# Emergency door release for electrically locked doors

## Who needs it and why
Doors held by locks that need current must open in an emergency, even when the access controller has failed. Building operators want a wall-mounted switch beside the door that cuts the lock's supply directly. It must be resettable, with nothing to replace after use or testing.

## Use
- Anyone can operate it with one finger on a face at least 30 mm each way.
- It takes 20 to 50 N at the middle and no more than 80 N anywhere on the face.
- It completes its action even if pressed slowly or held, and stays operated.
- At least 3 mm of a coloured mark shows that it has been operated.
- Only a keyholder's tool resets it or gives access to the fixings.
- It is protected against casual knocks. The protection stays out of the way, hands-free, during service.
- It survives a 100 N push at the middle, and 200 test and reset cycles.

## Fit and environment
- Two changeover circuits, each 2 A at 12 or 24 V DC, for wires up to 2.5 mm².
- Surface mounting, with 20 mm conduit from behind, above or below.
- The front also fits installed one-gang flush boxes to BS 4662: M3.5 screws at 60.3 mm centres.
- At most 110 × 110 × 70 mm ready for use, and 200 g.
- Indoors, −10 to +55 °C. Parts enclosing live parts meet UL 94 V-0.

## Business and making
- 100,000 a year, at a factory cost of £7 or less.
- The maker is a plastics moulder with hand assembly.
- No mould may have more than four slides. There is no gluing or welding line.

## Design

## A press must not depend on the finger

The brief asks for a complete changeover from a slow press, anywhere on the face. The simplest layout puts the switches straight behind a rocking plate. But each switch may change over anywhere from 0.5 to 1.1 mm of travel, so a slow press can stop with one changed over and the other not, and both change back when the finger leaves.

So the finger only releases a stored movement. A spring pushes down on the plate, which I call the element, and the element's lower edge stands on a post. Pressing the element pushes that edge off the post. The spring then drives the element down and works the switches. A breakable pane would also give a clear action, but it is used up every time.

## One post, not two

Two posts at the sides would carry the element more steadily. A press near one side could then free one post and leave the other holding. I use one post, 3 mm wide, in the middle. It overlaps the element's 2.5 mm thickness by 1.2 mm.

The element is white polycarbonate, 76 × 51.5 mm, behind a window 72 mm wide and about 35 mm high. Its top edge rocks on two legs. Its lower edge falls onto ledges sloping at 30°, so the drop is 5 − 1.2 × tan 30° = 4.3 mm. That brings a printed band into view.

## Setting the force without metal springs

Something must resist the finger until the post lets go. Two steel springs would hold a closer force, but they are two more parts to buy and place by hand. The £7 aim decides for two leaves moulded into the chassis.

Each leaf is 13 mm wide, 3 mm thick and 32.4 mm long to its seat. With a modulus of 2,200 MPa, 3EI/L³ gives 5.7 N/mm from a rigid root; the real root gives, so I take 4 N/mm. At the point of release the leaves are bent 1.1 mm: 2 × 4 × 1.1 = 9 N. With levers of 49 mm to the leaves and 27 mm to the window's middle, that is 16 N at the finger. Friction adds the rest. I estimate 24 to 42 N with moulding scatter, to be tested.

The price is sensitivity: 5% more leaf thickness gives 16% more leaf force. The leaves are unloaded both set and tripped, so they do not creep.

The seats under the element slope at 30°. Since tan 30° is 0.58, well above usual plastic friction, a press that is held helps to push the element down.

## The spring and the switches

The spring is stainless wire, 0.7 mm thick and 5.6 mm outside, with 14 working coils. Gd⁴/8D³n = 69,000 × 0.24/(8 × 118 × 14) = 1.25 N/mm. Compressed from 25.5 to 16 mm it gives 12 N; after the 4.3 mm drop it still gives 6.5 N.

An acetal plunger carries this force to a V notch in the element, which also centres it. Ramps on the plunger hold two microswitch buttons in while the unit is set. As it drops the buttons come out, and the contacts change over about 1 to 2 mm down. The lock is fed through the contact that is closed while its button is pressed, so tripping cuts the supply.

A shelf on the element's back then hooks under a finger of the chassis. It stops the element about 2.5 mm below its set place, short of closing the switches again.

## Reset by lowering the front

The post belongs to a lower front that slides. Screws would hold it, but anyone may carry a screwdriver. Instead it hangs on two barbed limbs of the chassis, released by a forked key through a slot in the bottom.

Each barb overlaps its shoulder by 1.3 mm, and the key moves it 1.9 mm. The limb is 2.7 mm thick and 35 mm long, so its strain is 1.5 × 2.7 × 1.9/35² = 0.6%.

The front slides down 7 mm, which puts the post 2 mm below the fully dropped element. The element comes forward, and pushing the front up lifts it and reloads the spring. At the bottom of its travel the front's lugs are clear of their rails, and only springy keepers hold it. A firm pull takes it off; the element then comes out and uncovers the fixing screws.

## A guard that stays up

A clear hinged guard covers the face without hiding its instructions. On a plain pivot it would fall shut from level during service. I put a 15 mm slot in each cheek: the guard is lifted, then pushed back over the top until two pips click into its eyes. The pins taper underneath, so that a guard forced too far can ride off them.

## Making it in plastic at 100,000 a year

This volume pays for injection moulds. The box, chassis, sliding front and board cover are flame-retardant ABS V0, mostly with 2 mm walls. The element and guard are polycarbonate; the plunger and key are acetal.

The chassis carries the leaves, limbs, finger, keepers and guard pins. Windows through its deck let the core form the parts that would otherwise be undercut, so it needs three slides. The box, sliding front and guard need two each.

I buy two microswitches rated 3 A at 30 V DC, two three-way plugs for 2.5 mm² wire, the screws, and two brass M3.5 inserts. The inserts are there because the fixing screws are undone for every wiring job. The FR4 board is 1.6 mm thick.

## Order of assembly

1. Heat-set the inserts in the box, and solder the switches to the board.
2. Lay the plunger and spring in the chassis 9.5 mm below their set place, where the spring is slack.
3. Add the board and its cover, and drive two tapping screws.
4. Spring the guard over its pins.
5. On site, fix the box, wire and push on the plugs, and screw the chassis to the box.
6. Slide the element up under the upper front, snap the sliding front on low, and push it up to latch.
7. Trip and reset once, checking both circuits.

## Check against the brief

The model does not yet have the changes called for below: the smaller window, the lower band, the thicker leaves with rounded roots, and the reshaped key slot and barbs.

- **Face of 30 mm each way:** met. It is about 72 × 35 mm, and 32.5 mm high under the small tab at the top.
- **20 to 50 N at the middle:** to be tested; estimated 24 to 42 N, and about 21.5 N for the lightest unit at 55 °C. If the window shrinks from its top to 30 mm high, its middle lies 2.25 mm lower, and that unit takes only 21.5 × 27.25/29.5 = 19.9 N, just under the least allowed. The leaves must then be slightly thicker; the heaviest unit, at 42 × 27.25/29.5 = 39 N, leaves room for that.
- **80 N anywhere:** missed at the worst place. A top corner should take 56 to 66 N at usual friction, but may pass 140 N with high friction and the worst moulding scatter. The window must shrink toward the 30 mm each way that the brief asks, until no finger reaches the top corners; how far has to be worked out at the highest friction and tested, and it leaves a smaller target to hit.
- **Completes when held, and stays operated:** missed in a top corner, elsewhere to be tested. With high friction, a hard press held in a top corner can stall the element. That can keep someone locked in, so no unit is released until the window's new size rules it out as well.
- **3 mm mark:** met, 4.3 mm, if the band is printed lower by as much as the window's top comes down.
- **Keyholder's tool only:** met against bare hands, but missed against other tools: two thin blades worked through the key's slot could also squeeze the barbs. The slot and barbs must be reshaped so that only the key frees them.
- **Protection, hands-free in service:** met on a flush box in a flat wall, and on the surface box if any fitting in its top entry is at most 31 mm across. With its pins and pips 3 mm further back, the parked guard would reach 2.5 mm behind the chassis, so on a flush box it could not park. Where they sit, 3 − 2.5 = 0.5 mm is left to a flat wall; parking over uneven plaster must still be checked. The top entry's middle is 15 mm behind the chassis, which gives the fitting its 2 × (15 + 0.5) = 31 mm.
- **100 N push:** to be tested. Spread over the element's width it gives about 15 MPa. The leaves strain 1.5 × 3 × 2.5/32.4² = 1.1%, and more at their sharp root corners, which are the weak spot and must be rounded.
- **200 cycles:** to be tested.
- **Two circuits, 2 A, 2.5 mm² wire:** met by the ratings of switches and plugs for resistive loads; breaking the inductive load of a lock's coil, and heating of the board's copper, are to be tested.
- **Conduit and BS 4662 fixing:** met, with 20.4 mm entries on three sides and screws at 60.3 mm.
- **Size:** met at about 94 × 98 × 66 mm, over the shut guard, within 110 × 110 × 70 mm.
- **Mass:** met, about 170 g of the 200 g allowed.
- **−10 to +55 °C:** to be tested, chiefly for trip force.
- **V-0:** met by the ABS walls, with a grade rated V-0 at 1.5 mm; to be tested for the knock-outs' skins, 0.55 mm at their thinnest, and for the polycarbonate element, which lies in front of the openings in the chassis's deck.
- **Moulds and assembly:** met; three slides at most, and no glue or welds.
- **£7:** not costed; parts, moulds and hand assembly must be priced before release. The moulded leaves, limbs and keepers serve it, as does having a single metal spring.

design.py (build123d, millimetres) builds the pieces and their assembly, and ends with product, the parts list, where each made piece names the folder of its shop programs. Its other words: bodies: what moves as one, the first standing still; joins: how the copies of a body hold; joints: a tree, each at 0 in the pose drawn; after: joints that move first; holds_by: the pair that keeps a setting, or hand, or load; flexible: thin and springy; stops: copies that meet at the end of a range; followers: pushed along until they touch; springs: their two ends; order: each copy with the way it comes from, and how far; show: about six seconds of the product at work; stands: false if it is held, hung or bolted down; mounted: what a wall, door or bench holds; beside: lies by the product; limbs: a latch, tab or flap that bends as part of its piece; yearly: how many are made in a year; spec: the ratings, loads, sizes and flows of such a product; turn: leaves its place by turning.

FILE: design.py
"""Emergency door release call point: two poles, resettable element, hinged guard.

The pieces are drawn face up: x to the right, y up the wall, z out of the wall from the middle of the box's rim.
A pair of numbers is a span; a span in z runs from a feature's root to its tip.
"""
from math import atan, copysign, degrees, radians, tan

from build123d import *


WALL, RIB, WEB, BEAM, PLAY, INSIDE_R = 2, 1.2, 1.7, 2.5, 0.2, 0.5
LAND = 0.6  # the flat on the crest of a barb
DRAFT, RIB_DRAFT = 1, 0.6
SLOPE = tan(radians(RIB_DRAFT))

# Back box
BOX, BOX_DEPTH = 87, 32
FLOOR = WALL - BOX_DEPTH
FIXING_PITCH, SCREW_D, SCREW_LENGTH = 60.3, 3.5, 20  # BS 4662 one-gang fixing centres, M3.5
INSERT_D, INSERT_LENGTH, PILLAR_D, PILLAR_BORE = 4.9, 7.1, 9.6, (4.8, 9)
CABLE_ENTRY, KNOCKOUT_SKIN = 20.4, 0.5  # for 20 mm conduit or an M20 gland
WALL_SLOT, WALL_SLOT_R = (12, 4.5), 29
BOX_RIB, BOX_RIB_X, BOX_RIB_Z = (1.8, 8), 18, (FLOOR, -2.5)

# Outside of the chassis and the sliding front
FRONT, SKIRT, FACE, DECK, CORNER_R, EDGE_R = 89, 88.7, 27, 12.8, 1.3, 0.8
HALF, INSIDE, SEAM, UNDER_DECK, CEILING = FRONT / 2, 42, DECK + PLAY, DECK - WALL, FACE - WALL
WINDOW_X, SILL, SPLIT, HOOD_EDGE = 36, -23, 11.5, 12.3
BULGE, REBATE, REBATE_X = 3, 1, 26
LINE_X, LINE_Y, LINE_W, LINE_DEEP, CROSS_LINE_W, SEAM_W = WINDOW_X, SILL + 0.7, 1, 0.5, 1.8, 0.8
PANEL, PANEL_Y, PANEL_DEEP = (46, 18.5), 28, 0.4
LAMP_D, BLANK_D, LAMP_Y = 7.7, 5.5, 36
TAB_W, TAB_T, TAB_EDGE = (5, 3.5), (2, 1), 9.5

# Element and its pocket. The element rocks on its top edge, and trips at about 36 N in the middle of the window
ELEMENT_FACE = 23
ELEMENT_X, ELEMENT_Y, ELEMENT_BACK, LIP = 38, (-30, 21.5), 20.5, ELEMENT_FACE + PLAY
NOTCH, KEYWAY, DROP, POST_W, POST_LAP = 2, (2.6, 4), 5, 3, 1.2
POCKET_X, DECK_EDGE, HOOD_RIB_X = (38.3, 40), 9, (13, 24, 35.5)
SKID_X, SKID_RUN, SKID_SLOPE, SEAT_Y = (8, 37), 2.5, tan(radians(30)), -27.4  # steeper than friction
LEAF_X, LEAF_W, LEAF_Y, LEAF_TOP, LEAF_SEAT_W = 19, 13, (-29.5, 5), 15.8, 4
STOP_X, BED, CORNER_STOP_X, CORNER_BED = 9.5, 16.6, 35.5, 14.3
BRACES = ((STOP_X, -20, 7), (27, DECK_EDGE - PLAY, 3))  # x, upper end, back edge
LEDGE_X, LEDGE_Y, LEDGE_TOP = 13, ELEMENT_Y[0] - DROP, 22
SHELF_Y, SHELF_H, FINGER_W, FINGER_Z, FINGER_BARB = -27, 1.4, 3, (15.1, BED), 2.1

# Rails and latch of the sliding front, and the key
SLIDE, OVERRUN, LUGS, LUG_T, RAIL_X, LEAD_IN = 7, 0.8, ((-31, -15), (4.5, 10.5)), 2, (39, 41.7), 0.6
RAILS = [(top - 6, top + OVERRUN) for _, top in LUGS]
KEEPERS, KEEPER_TOP, KEEPER_BARB = ((-22.5, -36.8), (-11.5, 2.4)), 19.5, (0.7, 4)  # each from its root to its tip
LIMB_X, LIMB_Y, BARB_X, BARB_Y, BARB_TOP, CATCH, UNLATCH = (3.4, 6.1), (-41.2, -3), 7.7, -38, 18.2, 1.3, 3.1
SHOULDER, RAKE = 2.8, tan(radians(8))
KEY_W, KEY_T, KEY_REACH, KEY_FORK, KEY_BOW, KEY_HOLE = 18, 2, 23.5, (11.6, 17), 24, 6
KEY_WAY, KEY_HOOK, KEY_HOOK_Y = (KEY_W + 0.6, KEY_T + 0.3), 1, 19.5

# Plunger and spring
NOSE_Y, NOSE_W, SPRING_SEAT, SPIGOT = ELEMENT_Y[1] - NOTCH, 3.4, (6.4, 1.5), (3.8, 4)
SPRING_D, SPRING_WIRE, SPRING_COILS, SPRING_FREE = 5.6, 0.7, 14, 25.5  # 12 N set, 7 N tripped, slack with the element out
SPRING_Y, SPRING_Z = (25.8, 41.8), 21.6
PLATE_X, PLATE_Y, PLATE_Z = 12.5, (NOSE_Y, 40.5), (17.1, 18.6)
GUIDE_X, RUNNER_H, KEEL, HEAD_Y, DWELL, RAMP, LIFT = 4, 2.4, 1.8, (31.5, 34.5), 0.2, 2.4, 1.6  # the switches change over 1 to 1.9 down

# Board, switches, plugs and board cover
BOARD_X, BOARD_Y, BOARD_Z, BOARD_T = 31, (10, 41), 3.6, 1.6
BOARD_TOP, BOARD_SLOT = BOARD_Z + BOARD_T, (21.5, 36)
BOSS_X, BOSS_Y, BOSS_D, PILOT_D, SCREW_HOLE = 27, 27, 6, 2.3, 3.2  # for 2.9 mm tapping screws
POLE_X, TONGUE, PLUG, PLUG_PITCH, PLUG_Y = 10, (14, 8), (17, 18, 11), 5, BOARD_Y[0] - 1
POLES, PLUG_KEY, CLIP_X, CLIP_BARB = (-POLE_X, POLE_X), (1.2, 6), POLE_X + PLUG[0] / 2 + 0.1, 0.8
SWITCH, SWITCH_Y, SWITCH_PINS, PIN_HOLE = (6.4, 19.8, 10), 28, (8.1, -0.7, -8), 1.4  # pins: common, make, break
BUTTON, BUTTON_Y, BUTTON_TRAVEL = (2.9, 2.5, 3.6), 2.6, 1.4  # it changes over 0.5 to 1.1 from its free position
COVER_X, COVER_Y, COVER_Z = 41.5, (9.8, 41.5), (1.6, 0.1)  # sunk, so that the chassis also seats on a flush box
LEG_X, LEG_Y, LEG_SLOPE = (21, 34), (15, 22.5), tan(radians(10))
LEG_TOP = ELEMENT_BACK - 0.3  # set back, so that a thin board cannot draw the legs tight against the element

# Guard, about the axis of its eyes
GUARD_X, GUARD_Y, GUARD_Z, GUARD_T, OPEN = 46.5, (-82.5, 6), (-4.5, 10.5), 1.6, 98
CHEEK_RAKE, LIFT_TAB, LIFT_TAB_W, EYE, EYE_Y = (3.5, 1.5), 9.5, (51, 35), (3, 2), -88.5
PAD_Y, PAD_T, PIVOT_D = -4.5, 0.3, 4.2
PIP_X, PIP_PRESS = (44, 45.6), 0.2
PIN_D, PIN_Y, PIN_Z, SLOT = 3.4, 40.8, 22.8, 15  # so far forward that the parked guard clears the wall round a flush box
PIN_X, PIN_SLOPE = (44, 46.1), tan(radians(50))
PIVOT_Y = (PIN_D - PIVOT_D) / 2  # the shut guard hangs by the top of its eyes
PARKED = Location((0, PIN_Y, PIN_Z), (-OPEN, 0, 0)) * Pos(0, SLOT)


def about(middle, width):
    return middle - width / 2, middle + width / 2


def pair(shape):
    """The shape and its mirror image on the other side."""
    return [shape, shape.mirror(Plane.YZ)]


def drafted(outline, z, draft=RIB_DRAFT):
    """A prism that has the outline at z[0] and narrows toward z[1]."""
    rise = (0, 0, abs(z[1] - z[0]))
    prism = Solid.extrude_taper(outline.face(), rise, draft) if draft else Solid.extrude(outline.face(), rise)
    return Pos(0, 0, z[0]) * (prism if z[1] > z[0] else prism.mirror(Plane.XY))


def block(x, y, z, radius=0, draft=RIB_DRAFT):
    """A drafted rib, pad or pocket."""
    with BuildSketch() as outline:
        with Locations((sum(x) / 2, sum(y) / 2)):
            Rectangle(x[1] - x[0], y[1] - y[0])
        if radius:
            fillet(outline.vertices(), radius)
    return drafted(outline, z, draft)


def boss(x, y, d, z, slope=SLOPE):
    """A drafted boss or bore."""
    height = abs(z[1] - z[0])
    return Solid.make_cone(d / 2, d / 2 - height * slope, height, Plane((x, y, z[0]), z_dir=(0, 0, z[1] - z[0])))


def coved(room):
    """A room whose far corners are rounded."""
    return room.fillet(INSIDE_R, room.edges().group_by(Axis.Z)[-1])


def wedge(plane, corners, width):
    """A barb or ramp: its profile on the plane, drawn out to both sides."""
    with BuildPart() as part:
        with BuildSketch(plane):
            Polygon(*corners, align=None)
        extrude(amount=width / 2, both=True)
    return part.part


def sloped(shape, y, z, slope=SKID_SLOPE):
    """The shape, cut by a slope that falls from (y, z) down the wall."""
    return shape.split(Plane((0, y, z), z_dir=(0, slope, -1)))


def pillar_cores():
    return pair(boss(FIXING_PITCH / 2, 0, PILLAR_D - 2 * WALL, (-BOX_DEPTH, -PILLAR_BORE[1] - WALL)))


def knockout_planes():
    return [Plane((0, y, FLOOR / 2), z_dir=(0, y, 0)) for y in about(0, BOX - 2 * (WALL - KNOCKOUT_SKIN))]


def make_back_box():
    outer, inner = about(0, BOX), about(0, BOX - 2 * WALL)
    with BuildPart() as box:
        add(block(outer, outer, (0, -BOX_DEPTH), CORNER_R))
        fillet(box.edges().group_by(Axis.Z)[0], EDGE_R)
        add(block(inner, inner, (0, FLOOR), 1), mode=Mode.SUBTRACT)
        fillet(box.edges().filter_by_position(Axis.Z, FLOOR - PLAY, FLOOR + PLAY), INSIDE_R)
        # Cored screw pillars, tied to the side walls
        add(pair(boss(FIXING_PITCH / 2, 0, PILLAR_D, (FLOOR, 0))))
        add(pair(block(((FIXING_PITCH + PILLAR_D) / 2 - 1.5, inner[1] + 1), about(0, BOX_RIB[0]), BOX_RIB_Z)))
        add(pillar_cores(), mode=Mode.SUBTRACT)
        with GridLocations(FIXING_PITCH, 0, 2, 1):
            Hole(PILLAR_BORE[0] / 2, PILLAR_BORE[1])
        # Cable entry and slots for the wall screws
        with BuildSketch(Plane.XY.offset(FLOOR)):
            Circle(CABLE_ENTRY / 2)
            with PolarLocations(WALL_SLOT_R, 4, 45):
                SlotOverall(*WALL_SLOT)
        extrude(amount=-WALL, mode=Mode.SUBTRACT)
        # Knock-outs in top and bottom, each between two ribs that leave a lock nut room to turn
        rib = block(about(BOX_RIB_X, BOX_RIB[0]), (inner[1] - BOX_RIB[1], inner[1] + 1), BOX_RIB_Z)
        with PolarLocations(0, 2):
            add(pair(rib))
        with BuildSketch(*knockout_planes()):
            Circle(CABLE_ENTRY / 2)
            Circle(CABLE_ENTRY / 2 - RIB, mode=Mode.SUBTRACT)
        extrude(amount=WALL, mode=Mode.SUBTRACT)
    return box.part


def hood(inset=0):
    """The solid shape of the fixed upper front."""
    return block(about(0, FRONT - 2 * inset), (HOOD_EDGE, HALF - inset), (DECK, FACE - inset), CORNER_R, DRAFT)


def apron(inset, z, top=SPLIT):
    """The solid shape of the sliding front, with its curved lower edge."""
    edge, end = HALF - inset, LINE_X - LINE_W
    with BuildSketch() as outline:
        with BuildLine():
            FilletPolyline((end, -edge), (edge, -edge), (edge, top), (-edge, top), (-edge, -edge), (-end, -edge), radius=CORNER_R)
            ThreePointArc((-end, -edge), (0, -edge - BULGE), (end, -edge))
        make_face()
    return drafted(outline, z, DRAFT)


def rail_z(y):
    """The back of a rail or barb over the lugs' place y; draft makes the lugs thinner toward the top."""
    return SEAM + LUG_T + PLAY - (y - LUGS[0][0]) * SLOPE


def rail_windows(rise=0):
    """Openings behind the rails; with a rise, the room under their lead-ins and the keepers' barbs."""
    x = (POCKET_X[1] - PLAY / 2, RAIL_X[1] + 0.1)
    return [window for lug, rail in zip(LUGS, RAILS)
            for window in pair(block(x, (lug[0] - SLIDE + 0.5, rail[1]), (UNDER_DECK, rail_z(rail[0]) + rise)))]


def deck_windows():
    """Openings for the element's top edge, and behind the latch limbs, the leaves and the keepers."""
    z = (UNDER_DECK, DECK)
    return [block(about(0, 2 * POCKET_X[0] + 0.3), (DECK_EDGE, HOOD_EDGE + WALL + 1), (UNDER_DECK, LIP)),
            block(about(0, 2 * BARB_X + 1.2), (LIMB_Y[0] - 0.5, LIMB_Y[1]), z, draft=0),
            *pair(block(about(LEAF_X, LEAF_W + 1.2), (LEAF_Y[0] - 0.6, LEAF_Y[1]), z, draft=0)),
            *[window for root, tip in KEEPERS
              for window in pair(block((POCKET_X[0] - RIB, RAIL_X[1]), sorted((root, tip + copysign(RIB, tip - root))), z, draft=0))]]


def make_chassis():
    skirt, room, seam = about(0, SKIRT), about(0, 2 * INSIDE), about(0, SKIRT - SEAM_W)
    with BuildPart() as chassis:
        # Upper front, with two grooves over face and top, the lamp blank and the symbol panel
        add(hood())
        fillet(chassis.edges().group_by(Axis.Z)[-1], EDGE_R)
        add(pair(block(about(LINE_X, LINE_W), (0, FRONT), (FACE, DECK)) - hood(LINE_DEEP)), mode=Mode.SUBTRACT)
        add(boss(LINE_X, LAMP_Y, LAMP_D, (FACE, FACE - LINE_DEEP), slope=0.2), mode=Mode.SUBTRACT)
        add(boss(LINE_X, LAMP_Y, BLANK_D, (FACE - LINE_DEEP, FACE), slope=0.2))
        add(block(about(0, PANEL[0]), about(PANEL_Y, PANEL[1]), (FACE, FACE - PANEL_DEEP), CORNER_R, 40), mode=Mode.SUBTRACT)
        # Skirt and deck, with the seam behind the upper front and a lip behind the curved edge
        add(block(skirt, skirt, (DECK, 0), CORNER_R, DRAFT))
        z = (DECK - SEAM_W, DECK)
        add(block((-FRONT, FRONT), (HOOD_EDGE, FRONT), z, draft=0) - block(seam, seam, z, CORNER_R, 0), mode=Mode.SUBTRACT)
        add(apron(1, (DECK, UNDER_DECK)))
        # The element's pocket: side walls, and a beam between them
        foot = LUGS[0][0] - SLIDE
        add(pair(block(POCKET_X, (foot - WALL, HOOD_EDGE + 1), (DECK, ELEMENT_FACE))))
        add(block(about(0, 2 * RAIL_X[0]), (LEAF_Y[1], DECK_EDGE + 0.5), (DECK, LEAF_TOP)))
        # Two leaves bear the element's skids and set the trip force; they are unloaded both set and tripped, so don't creep
        add(pair(block(about(LEAF_X, LEAF_W), (LEAF_Y[0], LEAF_Y[1] + 1), (DECK, LEAF_TOP))))
        top = ELEMENT_BACK - SKID_RUN * SKID_SLOPE
        add(pair(sloped(block(about(LEAF_X, LEAF_SEAT_W), (LEAF_Y[0], SEAT_Y + LAND), (DECK, top)), SEAT_Y, top)))
        # Pressed home, in the middle or at a side, the skids land on sloping stops, which drive the element down
        for x, top in ((STOP_X, BED), (CORNER_STOP_X, CORNER_BED)):
            add(pair(sloped(block(about(x, WEB), (LEAF_Y[0] - 1, LEAF_Y[1] + 1), (DECK, top)), SEAT_Y, top)))
        # Two sloping ledges catch it, and lead it forward again over the lowered post
        ledge = [(LEDGE_Y + (ELEMENT_BACK - z) * SKID_SLOPE, z) for z in (DECK, ELEMENT_BACK + 2 * PLAY)]
        ledge += [(ledge[1][0], LEDGE_TOP), (-HALF, LEDGE_TOP), (-HALF, DECK)]
        add(pair(block(about(LEDGE_X, WEB), (LEDGE_Y - BEAM, 0), (DECK, LIP)) & wedge(Plane.YZ, ledge, FRONT)))
        # Stop walls, which also guide the front's sides, and rails with a lead-in and an abutment, for its lugs
        add(pair(block((RAIL_X[0], INSIDE - PLAY / 2), (foot - WALL, foot), (DECK, SEAM + LUG_T + WALL))))
        for low, high in RAILS:
            rail = block(RAIL_X, (low - LEAD_IN, high + WALL), (DECK, rail_z(low) + WALL))
            add(pair(rail.split(Plane((0, low, rail_z(low)), z_dir=(0, 1, 1)))))
        # Keepers: springy lengths of the side walls, whose ramped barbs hold all four lugs of the lowered front
        for lug, (root, tip) in zip(LUGS, KEEPERS):
            x, z, (out, length), way = POCKET_X[1], rail_z(lug[0]), KEEPER_BARB, copysign(1, tip - root)
            barb = [(RAIL_X[0], z), (x - PLAY, z), (x + out, z + out), (x + out, z + out + LAND), (RAIL_X[0], z + length)]
            add(pair(wedge(Plane.XZ.offset(way * length / 2 - tip), barb, length)))
            for y, z in (((root, tip), KEEPER_TOP), ((tip - way * PLAY, tip + way * RIB), DECK)):
                add(pair(block((POCKET_X[0] - 1, HALF), sorted(y), (LIP, z))), mode=Mode.SUBTRACT)
        # Hollow from behind
        add(block(room, room, (0, UNDER_DECK), 1), mode=Mode.SUBTRACT)
        add(coved(block(room, (HOOD_EDGE + WALL, INSIDE), (0, CEILING), 1)), mode=Mode.SUBTRACT)
        add(deck_windows() + rail_windows(), mode=Mode.SUBTRACT)
        # The guard's pins are level on top and slope underneath, so that a forced guard rides off them unbroken
        for x in PIN_X:
            d = PIN_D - PLAY + (GUARD_X - GUARD_T - x) * PIN_SLOPE
            with BuildSketch(Plane.YZ.offset(x)), Locations((PIN_Y + (PIN_D - d) / 2, PIN_Z)):
                Circle(d / 2)
        add(pair(loft(ruled=True, mode=Mode.PRIVATE)))
        # Two low pips click into the guard's eyes when it is pushed back; its springy cheeks press on them and keep it up
        d = PIVOT_D + 2 * (GUARD_X - GUARD_T + PIP_PRESS - PIP_X[0])
        add(pair(PARKED * (Plane.YZ * boss(PIVOT_Y, 0, d, PIP_X, slope=1))))
        # The tab over the element
        for y, width, thickness in zip((HOOD_EDGE + 0.3, TAB_EDGE), TAB_W, TAB_T):
            with BuildSketch(Plane.XZ.offset(-y)), Locations((0, LIP + thickness / 2)):
                Rectangle(width, thickness)
        loft(ruled=True)
        # Two limbs with raked barbs latch the front; the finger between them catches the tripped element
        (tip, root), (inner, outer), (back, top), end = LIMB_Y, LIMB_X, FINGER_Z, SHELF_Y - SKID_RUN
        add(block(about(0, 2 * STOP_X), (root, root + BEAM), (DECK, top)))
        with BuildSketch(mode=Mode.PRIVATE) as limb:
            hook = BARB_Y + (BARB_X - outer) * RAKE
            Polygon((inner, root + 1), (inner, tip), (outer - 0.4, tip), (BARB_X, hook - LAND), (BARB_X, hook),
                    (outer, BARB_Y), (outer, root + 1), align=None)
        add(pair(drafted(limb, (DECK, UNDER_DECK))))
        add(pair(drafted(limb, (DECK, BARB_TOP)) - block((0, BARB_X), (BARB_Y + WALL, HALF), (LIP, top))))
        finger = [(root + 1, back), (root + 1, top), (end + LAND + 2 * FINGER_BARB, top), (end + LAND, top + FINGER_BARB),
                  (end, top + FINGER_BARB), (end, back)]
        add(wedge(Plane.YZ, finger, FINGER_W))
        # Screw bosses, and braces that stiffen the deck behind the stops and beside the leaves
        for x, y, z in BRACES:
            add(pair(block(about(x, WEB), (-INSIDE - 1, y), (UNDER_DECK, z))))
        add(pair(boss(FIXING_PITCH / 2, 0, SCREW_D + 2 * WALL, (UNDER_DECK, 0))))
        add(pair(boss(FIXING_PITCH / 2, 0, SCREW_D + 0.7, (0, DECK))), mode=Mode.SUBTRACT)
        # Ribs in front of the element, one with a key that admits it only face out, and guides of plunger and spring
        end = ELEMENT_Y[1] + 0.5
        for x in HOOD_RIB_X:
            add(pair(block(about(x, RIB), (HOOD_EDGE + 1, end), (CEILING, LIP))))
        add(block(about(HOOD_RIB_X[0], RIB), (ELEMENT_Y[1] - KEYWAY[1] + OVERRUN + 2 * PLAY, end), (CEILING, ELEMENT_BACK)))
        add(pair(block(about(GUIDE_X, RIB), (ELEMENT_Y[1] + 1.2, INSIDE + 1), (CEILING, PLATE_Z[1]))))
        # Cored bosses for the board's screws, tied to the top wall
        add(pair(boss(BOSS_X, BOSS_Y, BOSS_D, (CEILING, BOARD_TOP))))
        add(pair(block(about(BOSS_X, WEB), (BOSS_Y, INSIDE + 1), (CEILING, BOARD_TOP))))
        add(pair(boss(BOSS_X, BOSS_Y, PILOT_D, (BOARD_TOP, CEILING))), mode=Mode.SUBTRACT)
    return chassis.part


def lug_ways():
    """Drafted channels in front of the lugs, open at the arms' ends."""
    start, flare = LUGS[0][0], (FRONT - LUGS[0][0]) * SLOPE
    x, z = (POCKET_X[0] + 0.5 - flare, INSIDE + PLAY + flare), (SEAM + LUG_T - flare, CEILING + 0.1 + flare)
    return pair(Plane.XZ * block(x, z, (-FRONT, -start)))


def key_slot():
    return block(about(0, KEY_WAY[0]), (-FRONT, BARB_Y + 3), (SEAM, SEAM + KEY_WAY[1]), draft=0)

def make_sliding_front():
    with BuildPart() as front:
        # The arms' ends lean with the upper front's draft, so that the gap is even
        add(apron(0, (SEAM, FACE), HALF))
        split(bisect_by=Plane((0, SPLIT, SEAM), z_dir=(0, -1, tan(radians(DRAFT)))))
        fillet(front.faces().sort_by(Axis.Y)[-1].edges().sort_by(SortBy.LENGTH)[:2], CORNER_R)
        fillet(front.edges().group_by(Axis.Z)[-1], EDGE_R)
        # Grooves run on from the window's lower corners, and a rebate follows the curved edge
        lines = pair(block(about(LINE_X, LINE_W), (-FRONT, SILL + 1), (FACE, SEAM)))
        for line in [*lines, block((-FRONT, FRONT), about(LINE_Y, LINE_W), (FACE, SEAM))]:
            add(line - apron(LINE_DEEP, (SEAM, FACE - LINE_DEEP)), mode=Mode.SUBTRACT)
        add(block((-FRONT, FRONT), about(LINE_Y, CROSS_LINE_W), (FACE, FACE - LINE_DEEP), draft=35), mode=Mode.SUBTRACT)
        ends = [(-REBATE_X, 1 - HALF), (-WINDOW_X, -HALF - 4), (WINDOW_X, -HALF - 4), (REBATE_X, 1 - HALF)]
        add(wedge(Plane.XY.offset(FACE), ends, 2 * REBATE) - apron(REBATE, (SEAM, FACE)), mode=Mode.SUBTRACT)
        # Hollow from behind; the window's reveal reaches back to the element
        add(coved(apron(HALF - INSIDE - 0.1, (SEAM, CEILING), HALF)), mode=Mode.SUBTRACT)
        add(block(about(0, 2 * WINDOW_X + 3), (SILL - 1.5, SPLIT - 0.3), (CEILING, LIP)))
        add(block((-WINDOW_X, WINDOW_X), (SILL, HALF), (FACE, SEAM)), mode=Mode.SUBTRACT)
        # One post in the middle carries the element, so that a press anywhere pushes it off
        z = (CEILING, ELEMENT_FACE - POST_LAP)
        add(block(about(0, POST_W), (ELEMENT_Y[0] - RIB, ELEMENT_Y[0]), z))
        add(block(about(0, RIB), (LEDGE_Y - 1, ELEMENT_Y[0] - RIB / 2), z))
        # Lugs that run behind the chassis's rails
        for lug in LUGS:
            add(pair(block((POCKET_X[1] + PLAY / 2, HALF - 1), lug, (SEAM + LUG_T + 0.5, SEAM))))
        add(lug_ways(), mode=Mode.SUBTRACT)
        # Ramped shoulders, raked like the barbs that hook under them, on two ribs that guide the key
        guide, x, y = KEY_WAY[0] / 2, BARB_X - CATCH, BARB_Y + 0.1
        add(pair(block((guide, guide + 2.2), (-HALF - 1.5, y + SHOULDER), (CEILING, SEAM))))
        with BuildSketch(mode=Mode.PRIVATE) as shoulder:
            Polygon((x, y), (guide + 1, y + (guide + 1 - x) * RAKE), (guide + 1, y + SHOULDER), (x + SHOULDER - RIB, y + SHOULDER),
                    (x, y + RIB), align=None)
        add(pair(drafted(shoulder, (CEILING, SEAM + KEY_WAY[1]))))
        add(key_slot(), mode=Mode.SUBTRACT)
    return front.part


def make_element():
    """When it drops, a yellow flag band printed along its top comes into the window; like all print, the band is left off."""
    low, high = ELEMENT_Y
    with BuildPart() as element:
        with BuildSketch(Plane.XY.offset(ELEMENT_BACK)):
            with Locations((0, (low + high) / 2)):
                RectangleRounded(2 * ELEMENT_X, high - low, 1)
            # V notch for the plunger's nose, and a keyway on one side
            Polygon((0, NOSE_Y), (NOTCH, high), (-NOTCH, high), align=None, mode=Mode.SUBTRACT)
            with Locations((HOOD_RIB_X[0], high)):
                RectangleRounded(KEYWAY[0], 2 * KEYWAY[1], INSIDE_R, mode=Mode.SUBTRACT)
        extrude(amount=ELEMENT_FACE - ELEMENT_BACK)
        # Two ramped skids turn the press into a downward push until the switches have changed over
        y, crest = SEAT_Y - 0.5, ELEMENT_BACK - (SKID_RUN + 0.5) * SKID_SLOPE
        skid = [(SEAT_Y + SKID_RUN, ELEMENT_BACK), (y - 2 * LAND, ELEMENT_BACK), (y - LAND, crest), (y, crest)]
        add(pair(wedge(Plane.YZ.offset(sum(SKID_X) / 2), skid, SKID_X[1] - SKID_X[0])))
        # Shelf that hooks under the chassis's finger when tripped
        crest = ELEMENT_BACK - SHELF_H
        shelf = [(SHELF_Y, ELEMENT_BACK), (SHELF_Y - 2 * SHELF_H, ELEMENT_BACK), (SHELF_Y - LAND, crest), (SHELF_Y, crest)]
        add(wedge(Plane.YZ, shelf, FINGER_W + 2))
    return element.part


def guard_slots():
    """The guard swings on the pins in its two eyes. Lifted, it can be pushed back along the slots, onto the pips.
    Pushed down from there, it tips about the pins and runs down shut."""
    with BuildPart() as slot:
        with BuildSketch(Plane.YZ.offset(HALF)):
            with Locations((PIVOT_Y, 0)):
                Circle(PIVOT_D / 2)
            with Locations((-(SLOT + PIN_D / 2) / 2, 0)):
                SlotOverall(SLOT + PIN_D / 2, PIN_D + 0.3)
        extrude(amount=HALF)
    return pair(slot.part)


def make_guard():
    (low, high), (rim, face) = GUARD_Y, GUARD_Z
    under = face - GUARD_T
    with BuildPart() as guard:
        # A channel with drafted cheeks
        with BuildSketch(Plane.XZ.offset(-high)) as section:
            for inset, mode in ((0, Mode.ADD), (GUARD_T, Mode.SUBTRACT)):
                with Locations((0, rim)):
                    Trapezoid(2 * (GUARD_X - inset), face - rim - inset, 90 - DRAFT, align=(Align.CENTER, Align.MIN), mode=mode)
            fillet(section.vertices().group_by(Axis.Y)[1], 0.6)
            fillet(section.vertices().group_by(Axis.Y)[-1], GUARD_T)
        extrude(amount=high - low)
        # A step thickens each cheek round its eye
        add(pair(block((GUARD_X - 1, GUARD_X + PAD_T), (PAD_Y, high + 1), (rim, under), draft=DRAFT)))
        add(guard_slots(), mode=Mode.SUBTRACT)
        # The cheeks' ends fall back toward the rim
        with BuildSketch(Plane.YZ) as side:
            with BuildLine():
                Polyline((low + CHEEK_RAKE[0], rim), (high - CHEEK_RAKE[1], rim), (high, under), (high, face), (low, face), (low, under))
                TangentArc((low, under), (low + CHEEK_RAKE[0], rim), tangent=(0.05, -1))
            make_face()
            fillet(side.vertices().group_by(Axis.Y)[0], 1)
        extrude(amount=GUARD_X + 1, both=True, mode=Mode.INTERSECT)
        # Lift tab, with a rimmed eye for a seal
        root, tip = LIFT_TAB_W[0] / 2, LIFT_TAB_W[1] / 2
        with BuildSketch(Plane.XY.offset(under)) as tab:
            with BuildLine():
                Polyline((0, low + 1), (root + 5, low + 1), (root + 5, low), (root, low), (tip, low - LIFT_TAB), (0, low - LIFT_TAB))
                mirror(about=Plane.YZ)
            make_face()
            fillet(tab.vertices().filter_by(lambda v: tip <= abs(v.X) <= root), 3)
        extrude(amount=GUARD_T, dir=(0, 0, 1))
        add(block(about(0, EYE[0] + 2 * RIB), about(EYE_Y, EYE[1] + 2 * RIB), (under, under - 0.6), 0.5, 10))
        add(block(about(0, EYE[0]), about(EYE_Y, EYE[1]), (under - 1, face), 0.3, 0), mode=Mode.SUBTRACT)
    return guard.part


def spigot_window():
    """The opening in the plunger's plate and keel, behind the spigot."""
    return block(about(0, SPIGOT[0] + 1.2), (SPRING_Y[0] - PLAY, SPRING_Y[0] + SPIGOT[1] + 0.7), (BOARD_TOP, SPRING_Z))


def make_plunger():
    (back, face), x, crest = PLATE_Z, NOSE_W / 2, SWITCH_Y + BUTTON_Y + DWELL
    with BuildPart() as plunger:
        add(block((-PLATE_X, PLATE_X), PLATE_Y, PLATE_Z, 1))
        # Runners astride the chassis's guides, and a keel with its head in the board's slot
        add(pair(block(about(GUIDE_X + RIB + PLAY, RIB), (ELEMENT_Y[1] + DROP, PLATE_Y[1] - 0.5), (face, face + RUNNER_H))))
        add(block(about(0, KEEL), (PLATE_Y[0] + 0.5, PLATE_Y[1] - 0.5), (back, BOARD_TOP + 2 * PLAY)))
        add(block(about(0, KEEL), HEAD_Y, (back, BOARD_Z - 0.5)))
        # V nose; with the element out it passes behind the upper front's edge, until the spring is slack
        with BuildSketch(mode=Mode.PRIVATE) as nose:
            Polygon((0, NOSE_Y), (x, NOSE_Y + x), (x, SPRING_Y[0] - 1), (-x, SPRING_Y[0] - 1), (-x, NOSE_Y + x), align=None)
            fillet(nose.vertices().sort_by(Axis.Y)[0], 1)
        add(drafted(nose, (face, ELEMENT_FACE - PLAY)))
        # The spring's seat and spigot
        add(block(about(0, SPRING_SEAT[0]), (SPRING_Y[0] - SPRING_SEAT[1], SPRING_Y[0]), (face, CEILING - 2 * PLAY)))
        add(spigot_window(), mode=Mode.SUBTRACT)
        add(Plane.ZX * boss(SPRING_Z, 0, SPIGOT[0], (SPRING_Y[0] - 0.5, SPRING_Y[0] + SPIGOT[1]), slope=0.1))
        # A ramp for each switch button
        ramp = [(crest - 3, back), (crest - 3, back - LIFT), (crest, back - LIFT), (crest + RAMP, back)]
        add(pair(wedge(Plane.YZ.offset(POLE_X), ramp, BUTTON[0] + 0.7)))
    return plunger.part


def make_spring():
    with BuildPart() as spring:
        with BuildSketch():
            Circle(SPRING_D / 2)
            Circle(SPRING_D / 2 - SPRING_WIRE, mode=Mode.SUBTRACT)
        extrude(amount=SPRING_Y[1] - SPRING_Y[0])
    return spring.part


def make_circuit_board():
    low, high = BOARD_Y
    with BuildPart() as board:
        with BuildSketch() as outline:
            with Locations((0, (low + high) / 2)):
                Rectangle(2 * BOARD_X, high - low)
            # Notches for the cover's legs, a tongue of edge contacts for each pole, and a slot for the plunger's head
            with Locations((-BOARD_X, low), (BOARD_X, low)):
                Rectangle(2 * (BOARD_X - LEG_X[0]) + 1, 2 * (LEG_Y[1] - low) + 1, mode=Mode.SUBTRACT)
            with Locations(*[(x, low - TONGUE[1] / 2) for x in POLES]):
                Rectangle(*TONGUE)
            with Locations((0, sum(BOARD_SLOT) / 2)):
                Rectangle(KEEL + 3 * PLAY, BOARD_SLOT[1] - BOARD_SLOT[0], mode=Mode.SUBTRACT)
            fillet(outline.vertices(), 0.6)
            # A slot between ways 1 and 2 takes the plug's polarising key
            with Locations(*[(x - PLUG_PITCH / 2, low - TONGUE[1]) for x in POLES]):
                SlotOverall(2 * PLUG_KEY[1], PLUG_KEY[0], rotation=90, mode=Mode.SUBTRACT)
        extrude(amount=BOARD_T)
        with Locations((-BOSS_X, BOSS_Y), (BOSS_X, BOSS_Y)):
            Hole(SCREW_HOLE / 2)
        with Locations(*[(x, SWITCH_Y + y) for x in POLES for y in SWITCH_PINS]):
            Hole(PIN_HOLE / 2)
    return board.part


def make_board_cover():
    (low, high), inside = COVER_Y, COVER_Z[0]
    with BuildPart() as cover:
        add(block((-COVER_X, COVER_X), COVER_Y, COVER_Z, CORNER_R))
        # A rim backs the board, and the screws clamp it through two bosses
        add(block(about(0, 2 * BOSS_X + RIB), (low + PLAY, BOARD_Y[1]), (inside, BOARD_Z), CORNER_R))
        add(block(about(0, 2 * BOSS_X - RIB), (low + PLAY + RIB, BOARD_Y[1] - RIB), (BOARD_Z, inside), 0.5), mode=Mode.SUBTRACT)
        add(pair(block(about(BOSS_X, BOSS_D + 2 * WALL), (LEG_Y[1] - 1, BOSS_Y + BOSS_D), (inside, BOARD_Z), INSIDE_R)))
        # Two legs of channel section back the element's top edge, and slope away as it drops
        z = (inside, LEG_TOP)
        leg = block(LEG_X, LEG_Y, z, INSIDE_R) - block((LEG_X[0] + WEB, LEG_X[1] - WEB), (low, LEG_Y[1] - WEB), z[::-1], INSIDE_R)
        add(pair(sloped(leg, ELEMENT_Y[1], LEG_TOP, LEG_SLOPE)))
        # A springy clip hooks under each plug
        with BuildSketch(mode=Mode.PRIVATE) as clip:
            x, y = CLIP_X - CLIP_BARB, PLUG_Y - PLUG[1] - 0.1
            Polygon((CLIP_X, low + 1), (CLIP_X, y), (x, y), (x, y - LAND), (CLIP_X + LAND, y - 4), (CLIP_X + WALL, y - 4),
                    (CLIP_X + WALL, low + 1), align=None)
        for z in (COVER_Z, (inside, BOARD_Z)):
            add(pair(drafted(clip, z)))
        with Locations((-BOSS_X, BOSS_Y), (BOSS_X, BOSS_Y)):
            Hole(SCREW_HOLE / 2)
    return cover.part


def make_key():
    x, edge, root, tip, hook = KEY_FORK[0] / 2, KEY_W / 2, KEY_REACH - KEY_FORK[1], KEY_REACH, KEY_HOOK_Y + KEY_HOOK
    with BuildPart() as key:
        with BuildSketch() as outline:
            Circle(KEY_BOW / 2)
            with Locations((0, root)):
                Rectangle(KEY_FORK[0] + 2, KEY_BOW, align=(Align.CENTER, Align.MIN), mode=Mode.SUBTRACT)
            # The prongs' slanted tips squeeze the barbs together, and the bow stops on the front
            # Their hooks click over the front's guide ribs, draw it down, and let go at about 15 N
            prong = Polygon((edge, root), (edge, KEY_HOOK_Y), (edge + KEY_HOOK, hook), (edge + KEY_HOOK, hook + LAND), (edge - PLAY, tip),
                            (x + 1.2, tip), (x, tip - 2.5), (x, tip - 8), (x + 1, tip - 12), (x + 1, root), align=None, mode=Mode.PRIVATE)
            add(prong)
            mirror(prong, Plane.YZ)
            fillet(outline.vertices().filter_by(lambda v: 1 < v.Y < KEY_BOW / 2 or v.Y > tip - 1), 0.6)
        extrude(amount=KEY_T)
        Hole(KEY_HOLE / 2)
    return key.part


def make_microswitch():
    with BuildPart() as switch:  # subminiature case with board pins
        Box(*SWITCH, align=(Align.CENTER, Align.CENTER, Align.MIN))
        with Locations((0, BUTTON_Y, SWITCH[2])):
            Box(BUTTON[0] + 0.1, BUTTON[1] + 0.1, 7, mode=Mode.SUBTRACT)
        with Locations(*[(0, y) for y in SWITCH_PINS]):
            Box(1.1, 0.5, BOARD_T + 1, align=(Align.CENTER, Align.CENTER, Align.MAX))
    return switch.part


def make_switch_button():
    with BuildPart() as button:  # origin at its tip
        Box(*BUTTON, align=(Align.CENTER, Align.CENTER, Align.MAX))
        fillet(button.edges().group_by(Axis.Z)[-1].filter_by(Axis.X), 1.2)
    return button.part


def make_terminal_plug():
    with BuildPart() as plug:  # origin at the mouth of its slot
        Box(*PLUG, align=(Align.CENTER, Align.MAX, Align.CENTER))
        Box(TONGUE[0] + 2 * PLAY, TONGUE[1] - 1, BOARD_T - 0.04, align=(Align.CENTER, Align.MAX, Align.CENTER), mode=Mode.SUBTRACT)
        # Polarising key
        with Locations((-PLUG_PITCH / 2, 1 - TONGUE[1])):
            Box(PLUG_KEY[0] - 2 * PLAY, PLUG_KEY[1] - 1, BOARD_T, align=(Align.CENTER, Align.MIN, Align.CENTER))
        # Wire entries below, clamp screws behind
        with Locations(Plane.XZ.offset(PLUG[1])), GridLocations(PLUG_PITCH, 0, 3, 1):
            Hole(1.5, 7)
        with Locations((0, 4 - PLUG[1], -PLUG[2] / 2)), GridLocations(PLUG_PITCH, 0, 3, 1):
            Cylinder(1.9, 3, mode=Mode.SUBTRACT)
            Box(3.4, 0.7, 4.6, mode=Mode.SUBTRACT)
    return plug.part


def make_insert():
    with BuildPart() as insert:  # drawn at its body's size, without the knurl of 5.4 across
        Cylinder(INSERT_D / 2, INSERT_LENGTH, align=(Align.CENTER, Align.CENTER, Align.MAX))
        Hole(SCREW_D / 2)
    return insert.part


def make_screw(d=SCREW_D, length=SCREW_LENGTH, head_d=7, head_h=2.6):
    with BuildPart() as screw:  # pan head with a cross recess, as ISO 7045 and ISO 7049
        Cylinder(head_d / 2, head_h, align=(Align.CENTER, Align.CENTER, Align.MIN))
        fillet(screw.edges().sort_by(Axis.Z)[-1], head_d / 5)
        Cylinder(d / 2, length, align=(Align.CENTER, Align.CENTER, Align.MAX))
        with BuildSketch(Plane.XY.offset(head_h)):
            Rectangle(d, 0.9)
            Rectangle(0.9, d)
        extrude(amount=-d / 2, mode=Mode.SUBTRACT)
    return screw.part


def make_tapping_screw(d, length, head_d, head_h):
    with BuildPart() as screw:
        add(make_screw(d, length, head_d, head_h))
        chamfer(screw.edges().sort_by(Axis.Z)[0], 0.4 * d)
    return screw.part


CENTRE = HALF + BULGE
UPRIGHT = Location((0, 0, CENTRE), (90, 0, 0))


def at(x, y, z):
    """A point of the face-up drawing, with the unit upright on its wall."""
    return [x, -z, CENTRE + y]


if __name__ == "__main__":
    switch, button, plug = make_microswitch(), make_switch_button(), make_terminal_plug()
    insert, screw = make_insert(), make_screw()
    board_screw, wall_screw = make_tapping_screw(2.9, 16, 5.5, 2.4), make_tapping_screw(4.2, 32, 8, 3.4)
    assembly = Compound(children=[
        UPRIGHT * make_back_box(),  # Back box-1
        UPRIGHT * make_chassis(),  # Chassis-1
        UPRIGHT * make_sliding_front(),  # Sliding front-1
        UPRIGHT * make_element(),  # Element-1
        UPRIGHT * PARKED * make_guard(),  # Guard-1
        UPRIGHT * make_plunger(),  # Plunger-1
        UPRIGHT * Location((0, SPRING_Y[0], SPRING_Z), (-90, 0, 0)) * make_spring(),  # Spring-1
        UPRIGHT * Location((0, 0, BOARD_Z)) * make_circuit_board(),  # Circuit board-1
        UPRIGHT * make_board_cover(),  # Board cover-1
        *[UPRIGHT * Location((x, SWITCH_Y, BOARD_TOP)) * switch for x in POLES],  # Microswitch
        *[UPRIGHT * Location((x, SWITCH_Y + BUTTON_Y, PLATE_Z[0] - LIFT)) * button for x in POLES],  # Switch button
        *[UPRIGHT * Location((x, PLUG_Y, BOARD_Z + BOARD_T / 2)) * plug for x in POLES],  # Terminal plug
        *[UPRIGHT * Location((x, 0, 0)) * insert for x in about(0, FIXING_PITCH)],  # Insert
        *[UPRIGHT * Location((x, 0, DECK)) * screw for x in about(0, FIXING_PITCH)],  # Screw
        *[UPRIGHT * Location((x, BOSS_Y, COVER_Z[1]), (180, 0, 0)) * board_screw for x in (-BOSS_X, BOSS_X)],  # Board screw
        *[UPRIGHT * Location((0, 0, FLOOR)) * place * wall_screw for place in PolarLocations(WALL_SLOT_R, 2, 45)],  # Wall screw
        Location((63, 29, 0), (0, 0, -65)) * make_key(),  # Key-1
    ])

DOWN, OUT, BACK, ACROSS = [0, 0, -1], [0, -1, 0], [0, 1, 0], [1, 0, 0]
GREEN = {"material": "ABS V0", "finish": "#2b744c plastic"}
MICROSWITCH = "subminiature microswitch SPDT 3 A 30 V DC, pin plunger, board pins"
ALONG_GUARD, OVER = [0, -1, tan(radians(OPEN - 90))], 28
SHUT = round(OPEN + degrees(atan((PIN_Z + GUARD_Z[1] - GUARD_T - FACE) / (PIN_Y + CENTRE))), 1)  # it rests on the curved edge
PRESSED, TRIPPED = 2.4, 1.5  # degrees that the element is pushed in, and that the post keeps it in when it has dropped
LATCH_X, KEEPER_X = sum(LIMB_X) / 2, sum(POCKET_X) / 2
SIDES = (("left", -1), ("right", 1))

product = {
    "name": "Emergency door release call point",
    "yearly": 100000,
    "pieces": {
        "Back box": {"folder": "back_box", **GREEN},
        "Chassis": {"folder": "chassis", **GREEN},
        "Sliding front": {"folder": "sliding_front", **GREEN},
        "Element": {"folder": "element", "material": "PC", "finish": "#fbf6ee plastic"},
        "Guard": {"folder": "guard", "material": "PC", "finish": "clear", "flexible": True},  # only its cheeks spring
        "Plunger": {"folder": "plunger", "material": "acetal (POM)", "finish": "white plastic"},
        "Spring": {"folder": "spring", "material": "stainless steel 304", "finish": "stainless steel"},
        "Circuit board": {"folder": "circuit_board", "material": "FR4", "finish": "green plastic"},
        "Board cover": {"folder": "board_cover", "material": "ABS V0", "finish": "black plastic"},
        "Key": {"folder": "key", "material": "acetal (POM)", "finish": "black plastic"},
        "Microswitch": {"bought": MICROSWITCH, "material": "PBT", "finish": "black plastic", "grams": 1.6},
        "Switch button": {"bought": MICROSWITCH, "material": "PBT", "finish": "red plastic", "grams": 0.05},
        "Terminal plug": {"bought": "card-edge screw terminal plug with polarising key, 3 ways at 5 mm, 10 A, 2.5 mm2", "material": "PA6",
                          "finish": "grey plastic", "grams": 5},
        "Insert": {"bought": "knurled heat-set insert M3.5 x 7.1", "material": "brass", "finish": "brass",
                   "threads": [{"male": False, "d": SCREW_D, "pitch": 0.6, "from": [0, 0, 0], "to": [0, 0, -INSERT_LENGTH]}]},
        "Screw": {"bought": "pan head screw M3.5 x 20, cross recess", "material": "steel", "finish": "zinc steel",
                  "threads": [{"male": True, "d": SCREW_D, "pitch": 0.6, "from": [0, 0, 0], "to": [0, 0, -SCREW_LENGTH]}]},
        "Board screw": {"bought": "TAPPING 2.9x16"},
        "Wall screw": {"bought": "TAPPING 4.2x32"},
    },
    "bodies": {"frame": ["Back box-1", "Chassis-1"], "guard": ["Guard-1"], "front": ["Sliding front-1"], "element": ["Element-1"],
               "plunger": ["Plunger-1"], "button 1": ["Switch button-1"], "button 2": ["Switch button-2"]},
    "joins": [*[[f"Insert-{n}", "Back box-1", "press"] for n in (1, 2)],  # heat-set: the knurl melts 0.3 into the pillar all round
              *[[f"Microswitch-{n}", "Circuit board-1", "solder"] for n in (1, 2)],
              *[[f"Terminal plug-{n}", "Circuit board-1", "press"] for n in (1, 2)],  # sprung contacts grip the tongue
              *[[f"Terminal plug-{n}", "Board cover-1", "snap"] for n in (1, 2)]],

    "joints": [
        {"name": "guard", "type": "turn-slide", "on": "frame", "moves": "guard", "at": at(*PARKED.position), "axis": ALONG_GUARD, "about": ACROSS,
         "range": {"slide": [0, SLOT], "turn": [-OVER, SHUT]}, "after": {"guard.slide": SLOT}, "holds_by": ["Guard-1", "Chassis-1"]},
        # The barbs hold the front only when it is up; at its low end it also pulls off forward, past the keepers
        {"name": "reset", "type": "slide", "on": "frame", "moves": "front", "at": at(0, SILL, SEAM), "axis": DOWN, "range": [-OVERRUN, SLIDE],
         "after": {"left latch": UNLATCH, "right latch": UNLATCH}, "holds_by": ["Chassis-1", "Sliding front-1"]},
        # The tripped element stops 4.3 down, on the ledges' slopes, and goes the rest of the way when the front is lowered
        {"name": "drop", "type": "turn-slide", "on": "frame", "moves": "element", "at": at(0, ELEMENT_Y[1], ELEMENT_BACK), "axis": DOWN,
         "about": ACROSS, "range": {"slide": [-OVERRUN, DROP], "turn": [0, PRESSED]}},
        {"name": "plunge", "type": "slide", "on": "frame", "moves": "plunger", "at": at(0, SPRING_Y[0], SPRING_Z), "axis": DOWN, "range": [-OVERRUN, DROP]},
        *[{"name": f"pole {n}", "type": "slide", "on": "frame", "moves": f"button {n}", "at": at(x, SWITCH_Y + BUTTON_Y, PLATE_Z[0]),
           "axis": OUT, "range": [0, BUTTON_TRAVEL]} for n, x in enumerate(POLES, 1)],
    ],
    "limbs": [
        {"name": "finger", "of": "Chassis-1", "box": [[-FINGER_W / 2 - PLAY, LEDGE_Y, SEAM], [FINGER_W / 2 + PLAY, LIMB_Y[1] - 0.1, FACE]],
         "at": at(0, LIMB_Y[1], sum(FINGER_Z) / 2), "axis": ACROSS, "range": [0, 6]},
        *[{"name": f"{side} leaf", "of": "Chassis-1",
           "box": [[s * LEAF_X - LEAF_W / 2 - PLAY, LEAF_Y[0] - 0.1, DECK - 0.1], [s * LEAF_X + LEAF_W / 2 + PLAY, LEAF_Y[1] - 0.1, FACE]],
           "at": at(s * LEAF_X, LEAF_Y[1], (DECK + LEAF_TOP) / 2), "axis": ACROSS, "range": [0, 4.4]} for side, s in SIDES],
        *[{"name": f"{side} latch", "of": "Chassis-1",
           "box": [[s * LATCH_X - 3, LIMB_Y[0] - 0.1, UNDER_DECK - 0.1], [s * LATCH_X + 3, LIMB_Y[1] - 0.1, FACE]],
           "at": at(s * LATCH_X, LIMB_Y[1], (UNDER_DECK + BED) / 2), "axis": [0, s, 0], "range": [0, UNLATCH]} for side, s in SIDES],
        *[{"name": f"{level} {side} keeper", "of": "Chassis-1",
           "box": [[s * KEEPER_X - 2, min(root, tip) + way * 0.1, DECK - 0.1], [s * KEEPER_X + 2, max(root, tip) + way * 0.1, FACE]],
           "at": at(s * KEEPER_X, root, (DECK + KEEPER_TOP) / 2), "axis": [0, -s * way, 0], "range": [0, 3.5]}
          for side, s in SIDES for level, way, (root, tip) in zip(("lower", "upper"), (-1, 1), KEEPERS)],
    ],
    "followers": [{"joint": "drop.slide", "between": ["Element-1", "Sliding front-1", "Chassis-1"], "toward": 1},
                  {"joint": "plunge", "between": ["Plunger-1", "Element-1"], "toward": 1},
                  *[{"joint": limb, "between": [limb, "Element-1"], "toward": -1} for limb in ("finger", "left leaf", "right leaf")],
                  *[{"joint": f"pole {n}", "between": [f"Switch button-{n}", "Plunger-1"], "toward": 1} for n in (1, 2)]],
    "stops": [*[{"joint": "guard.slide", "at": end, "between": ["Guard-1", "Chassis-1"]} for end in (0, SLOT)],
              {"joint": "guard.turn", "at": -OVER, "between": ["Guard-1", "Chassis-1"]},
              {"joint": "guard.turn", "at": SHUT, "between": ["Guard-1", "Sliding front-1"]},
              {"joint": "drop.slide", "at": DROP, "between": ["Element-1", "Chassis-1"]},
              {"joint": "reset", "at": -OVERRUN, "between": ["Sliding front-1", "Chassis-1"]},
              {"joint": "reset", "at": SLIDE, "between": ["Sliding front-1", "Chassis-1"]}],
    "springs": [{"copy": "Spring-1", "from": ["plunger", at(0, SPRING_Y[0], SPRING_Z)], "to": ["frame", at(0, SPRING_Y[1], SPRING_Z)]}],
    "order": [
        {"group": "box", "steps": [{"put": ["Back box-1"]}, {"put": ["Insert-1", "Insert-2"], "from": OUT, "travel": 15},
                                   {"put": ["Wall screw-1", "Wall screw-2"], "from": OUT, "travel": 70}]},
        {"group": "board", "steps": [{"put": ["Circuit board-1"]},
                                     *[{"put": [f"Microswitch-{n}", f"Switch button-{n}"], "from": OUT, "travel": 15} for n in (1, 2)]]},
        {"group": "plunger", "steps": [{"put": ["Plunger-1"]}, {"put": ["Spring-1"], "from": [0, 0, 1], "travel": 20}]},
        {"put": ["Chassis-1"]},
        # The plunger is laid in 9.5 lower, with the spring at its free length; the element lifts it later
        {"put": ["@plunger"], "from": BACK, "travel": 35},
        {"put": ["@board"], "from": BACK, "travel": 30},
        {"put": ["Board cover-1"], "from": BACK, "travel": 30},
        {"put": ["Board screw-1", "Board screw-2"], "from": BACK, "travel": 30},
        {"put": ["Guard-1"], "from": [0, 0, 1], "travel": 30},  # its cheeks are sprung over the pins
        # On site the plugs are wired first, and the chassis is brought to the box on its wall
        {"put": ["Terminal plug-1", "Terminal plug-2"], "path": [[0, 0, -TONGUE[1]], [0, 25, 0]]},
        {"put": ["@box"], "from": BACK, "travel": 30},
        {"put": ["Screw-1", "Screw-2"], "from": OUT, "travel": 40},
        {"put": ["Element-1"], "turn": {"at": at(0, HOOD_EDGE, 80), "axis": ACROSS, "angle": -5}, "path": [[0, -0.8, -9], [0, -25, 0]]},
        {"put": ["Sliding front-1"], "path": [[0, 0, -SLIDE], [0, -30, 0]]},
        {"put": ["Key-1"], "from": ACROSS, "travel": 20},
    ],
    "show": [
        {"move": {"guard.slide": SLOT}, "seconds": 0.4},
        {"move": {"guard.turn": SHUT}, "seconds": 1.1},
        {"move": {"guard.turn": 0}, "seconds": 1.1},
        {"move": {"guard.slide": 0}, "seconds": 0.4},
        {"move": {"drop.turn": PRESSED}, "seconds": 0.8},
        {"move": {"drop.turn": TRIPPED}, "seconds": 0.3},
        {"move": {"left latch": UNLATCH, "right latch": UNLATCH}, "seconds": 0.3},
        {"move": {"reset": SLIDE}, "seconds": 0.7},
        {"move": {"drop.turn": 0}, "seconds": 0.2},
        {"move": {"reset": 0}, "seconds": 0.7},
        {"move": {"left latch": 0, "right latch": 0}, "seconds": 0.2},
    ],
    "stands": False,
    "mounted": ["Back box-1", "Wall screw-1", "Wall screw-2"],  # the wall's plugs and the installer's cable are left out
    "beside": ["Key-1"],
    "spec": {"grams": 170, "volts": 24, "mates": [["Back box-1", f"holes {FIXING_PITCH}"]],
             "work": [{"drive": "reset", "by": "finger", "out": "plunge", "travel": DROP}],
             "loads": [{"on": "Element-1", "newtons": 100, "way": BACK, "at": at(0, (SILL + SPLIT) / 2, ELEMENT_FACE)},
                       {"joint": "reset", "newtons": 100}]},
}
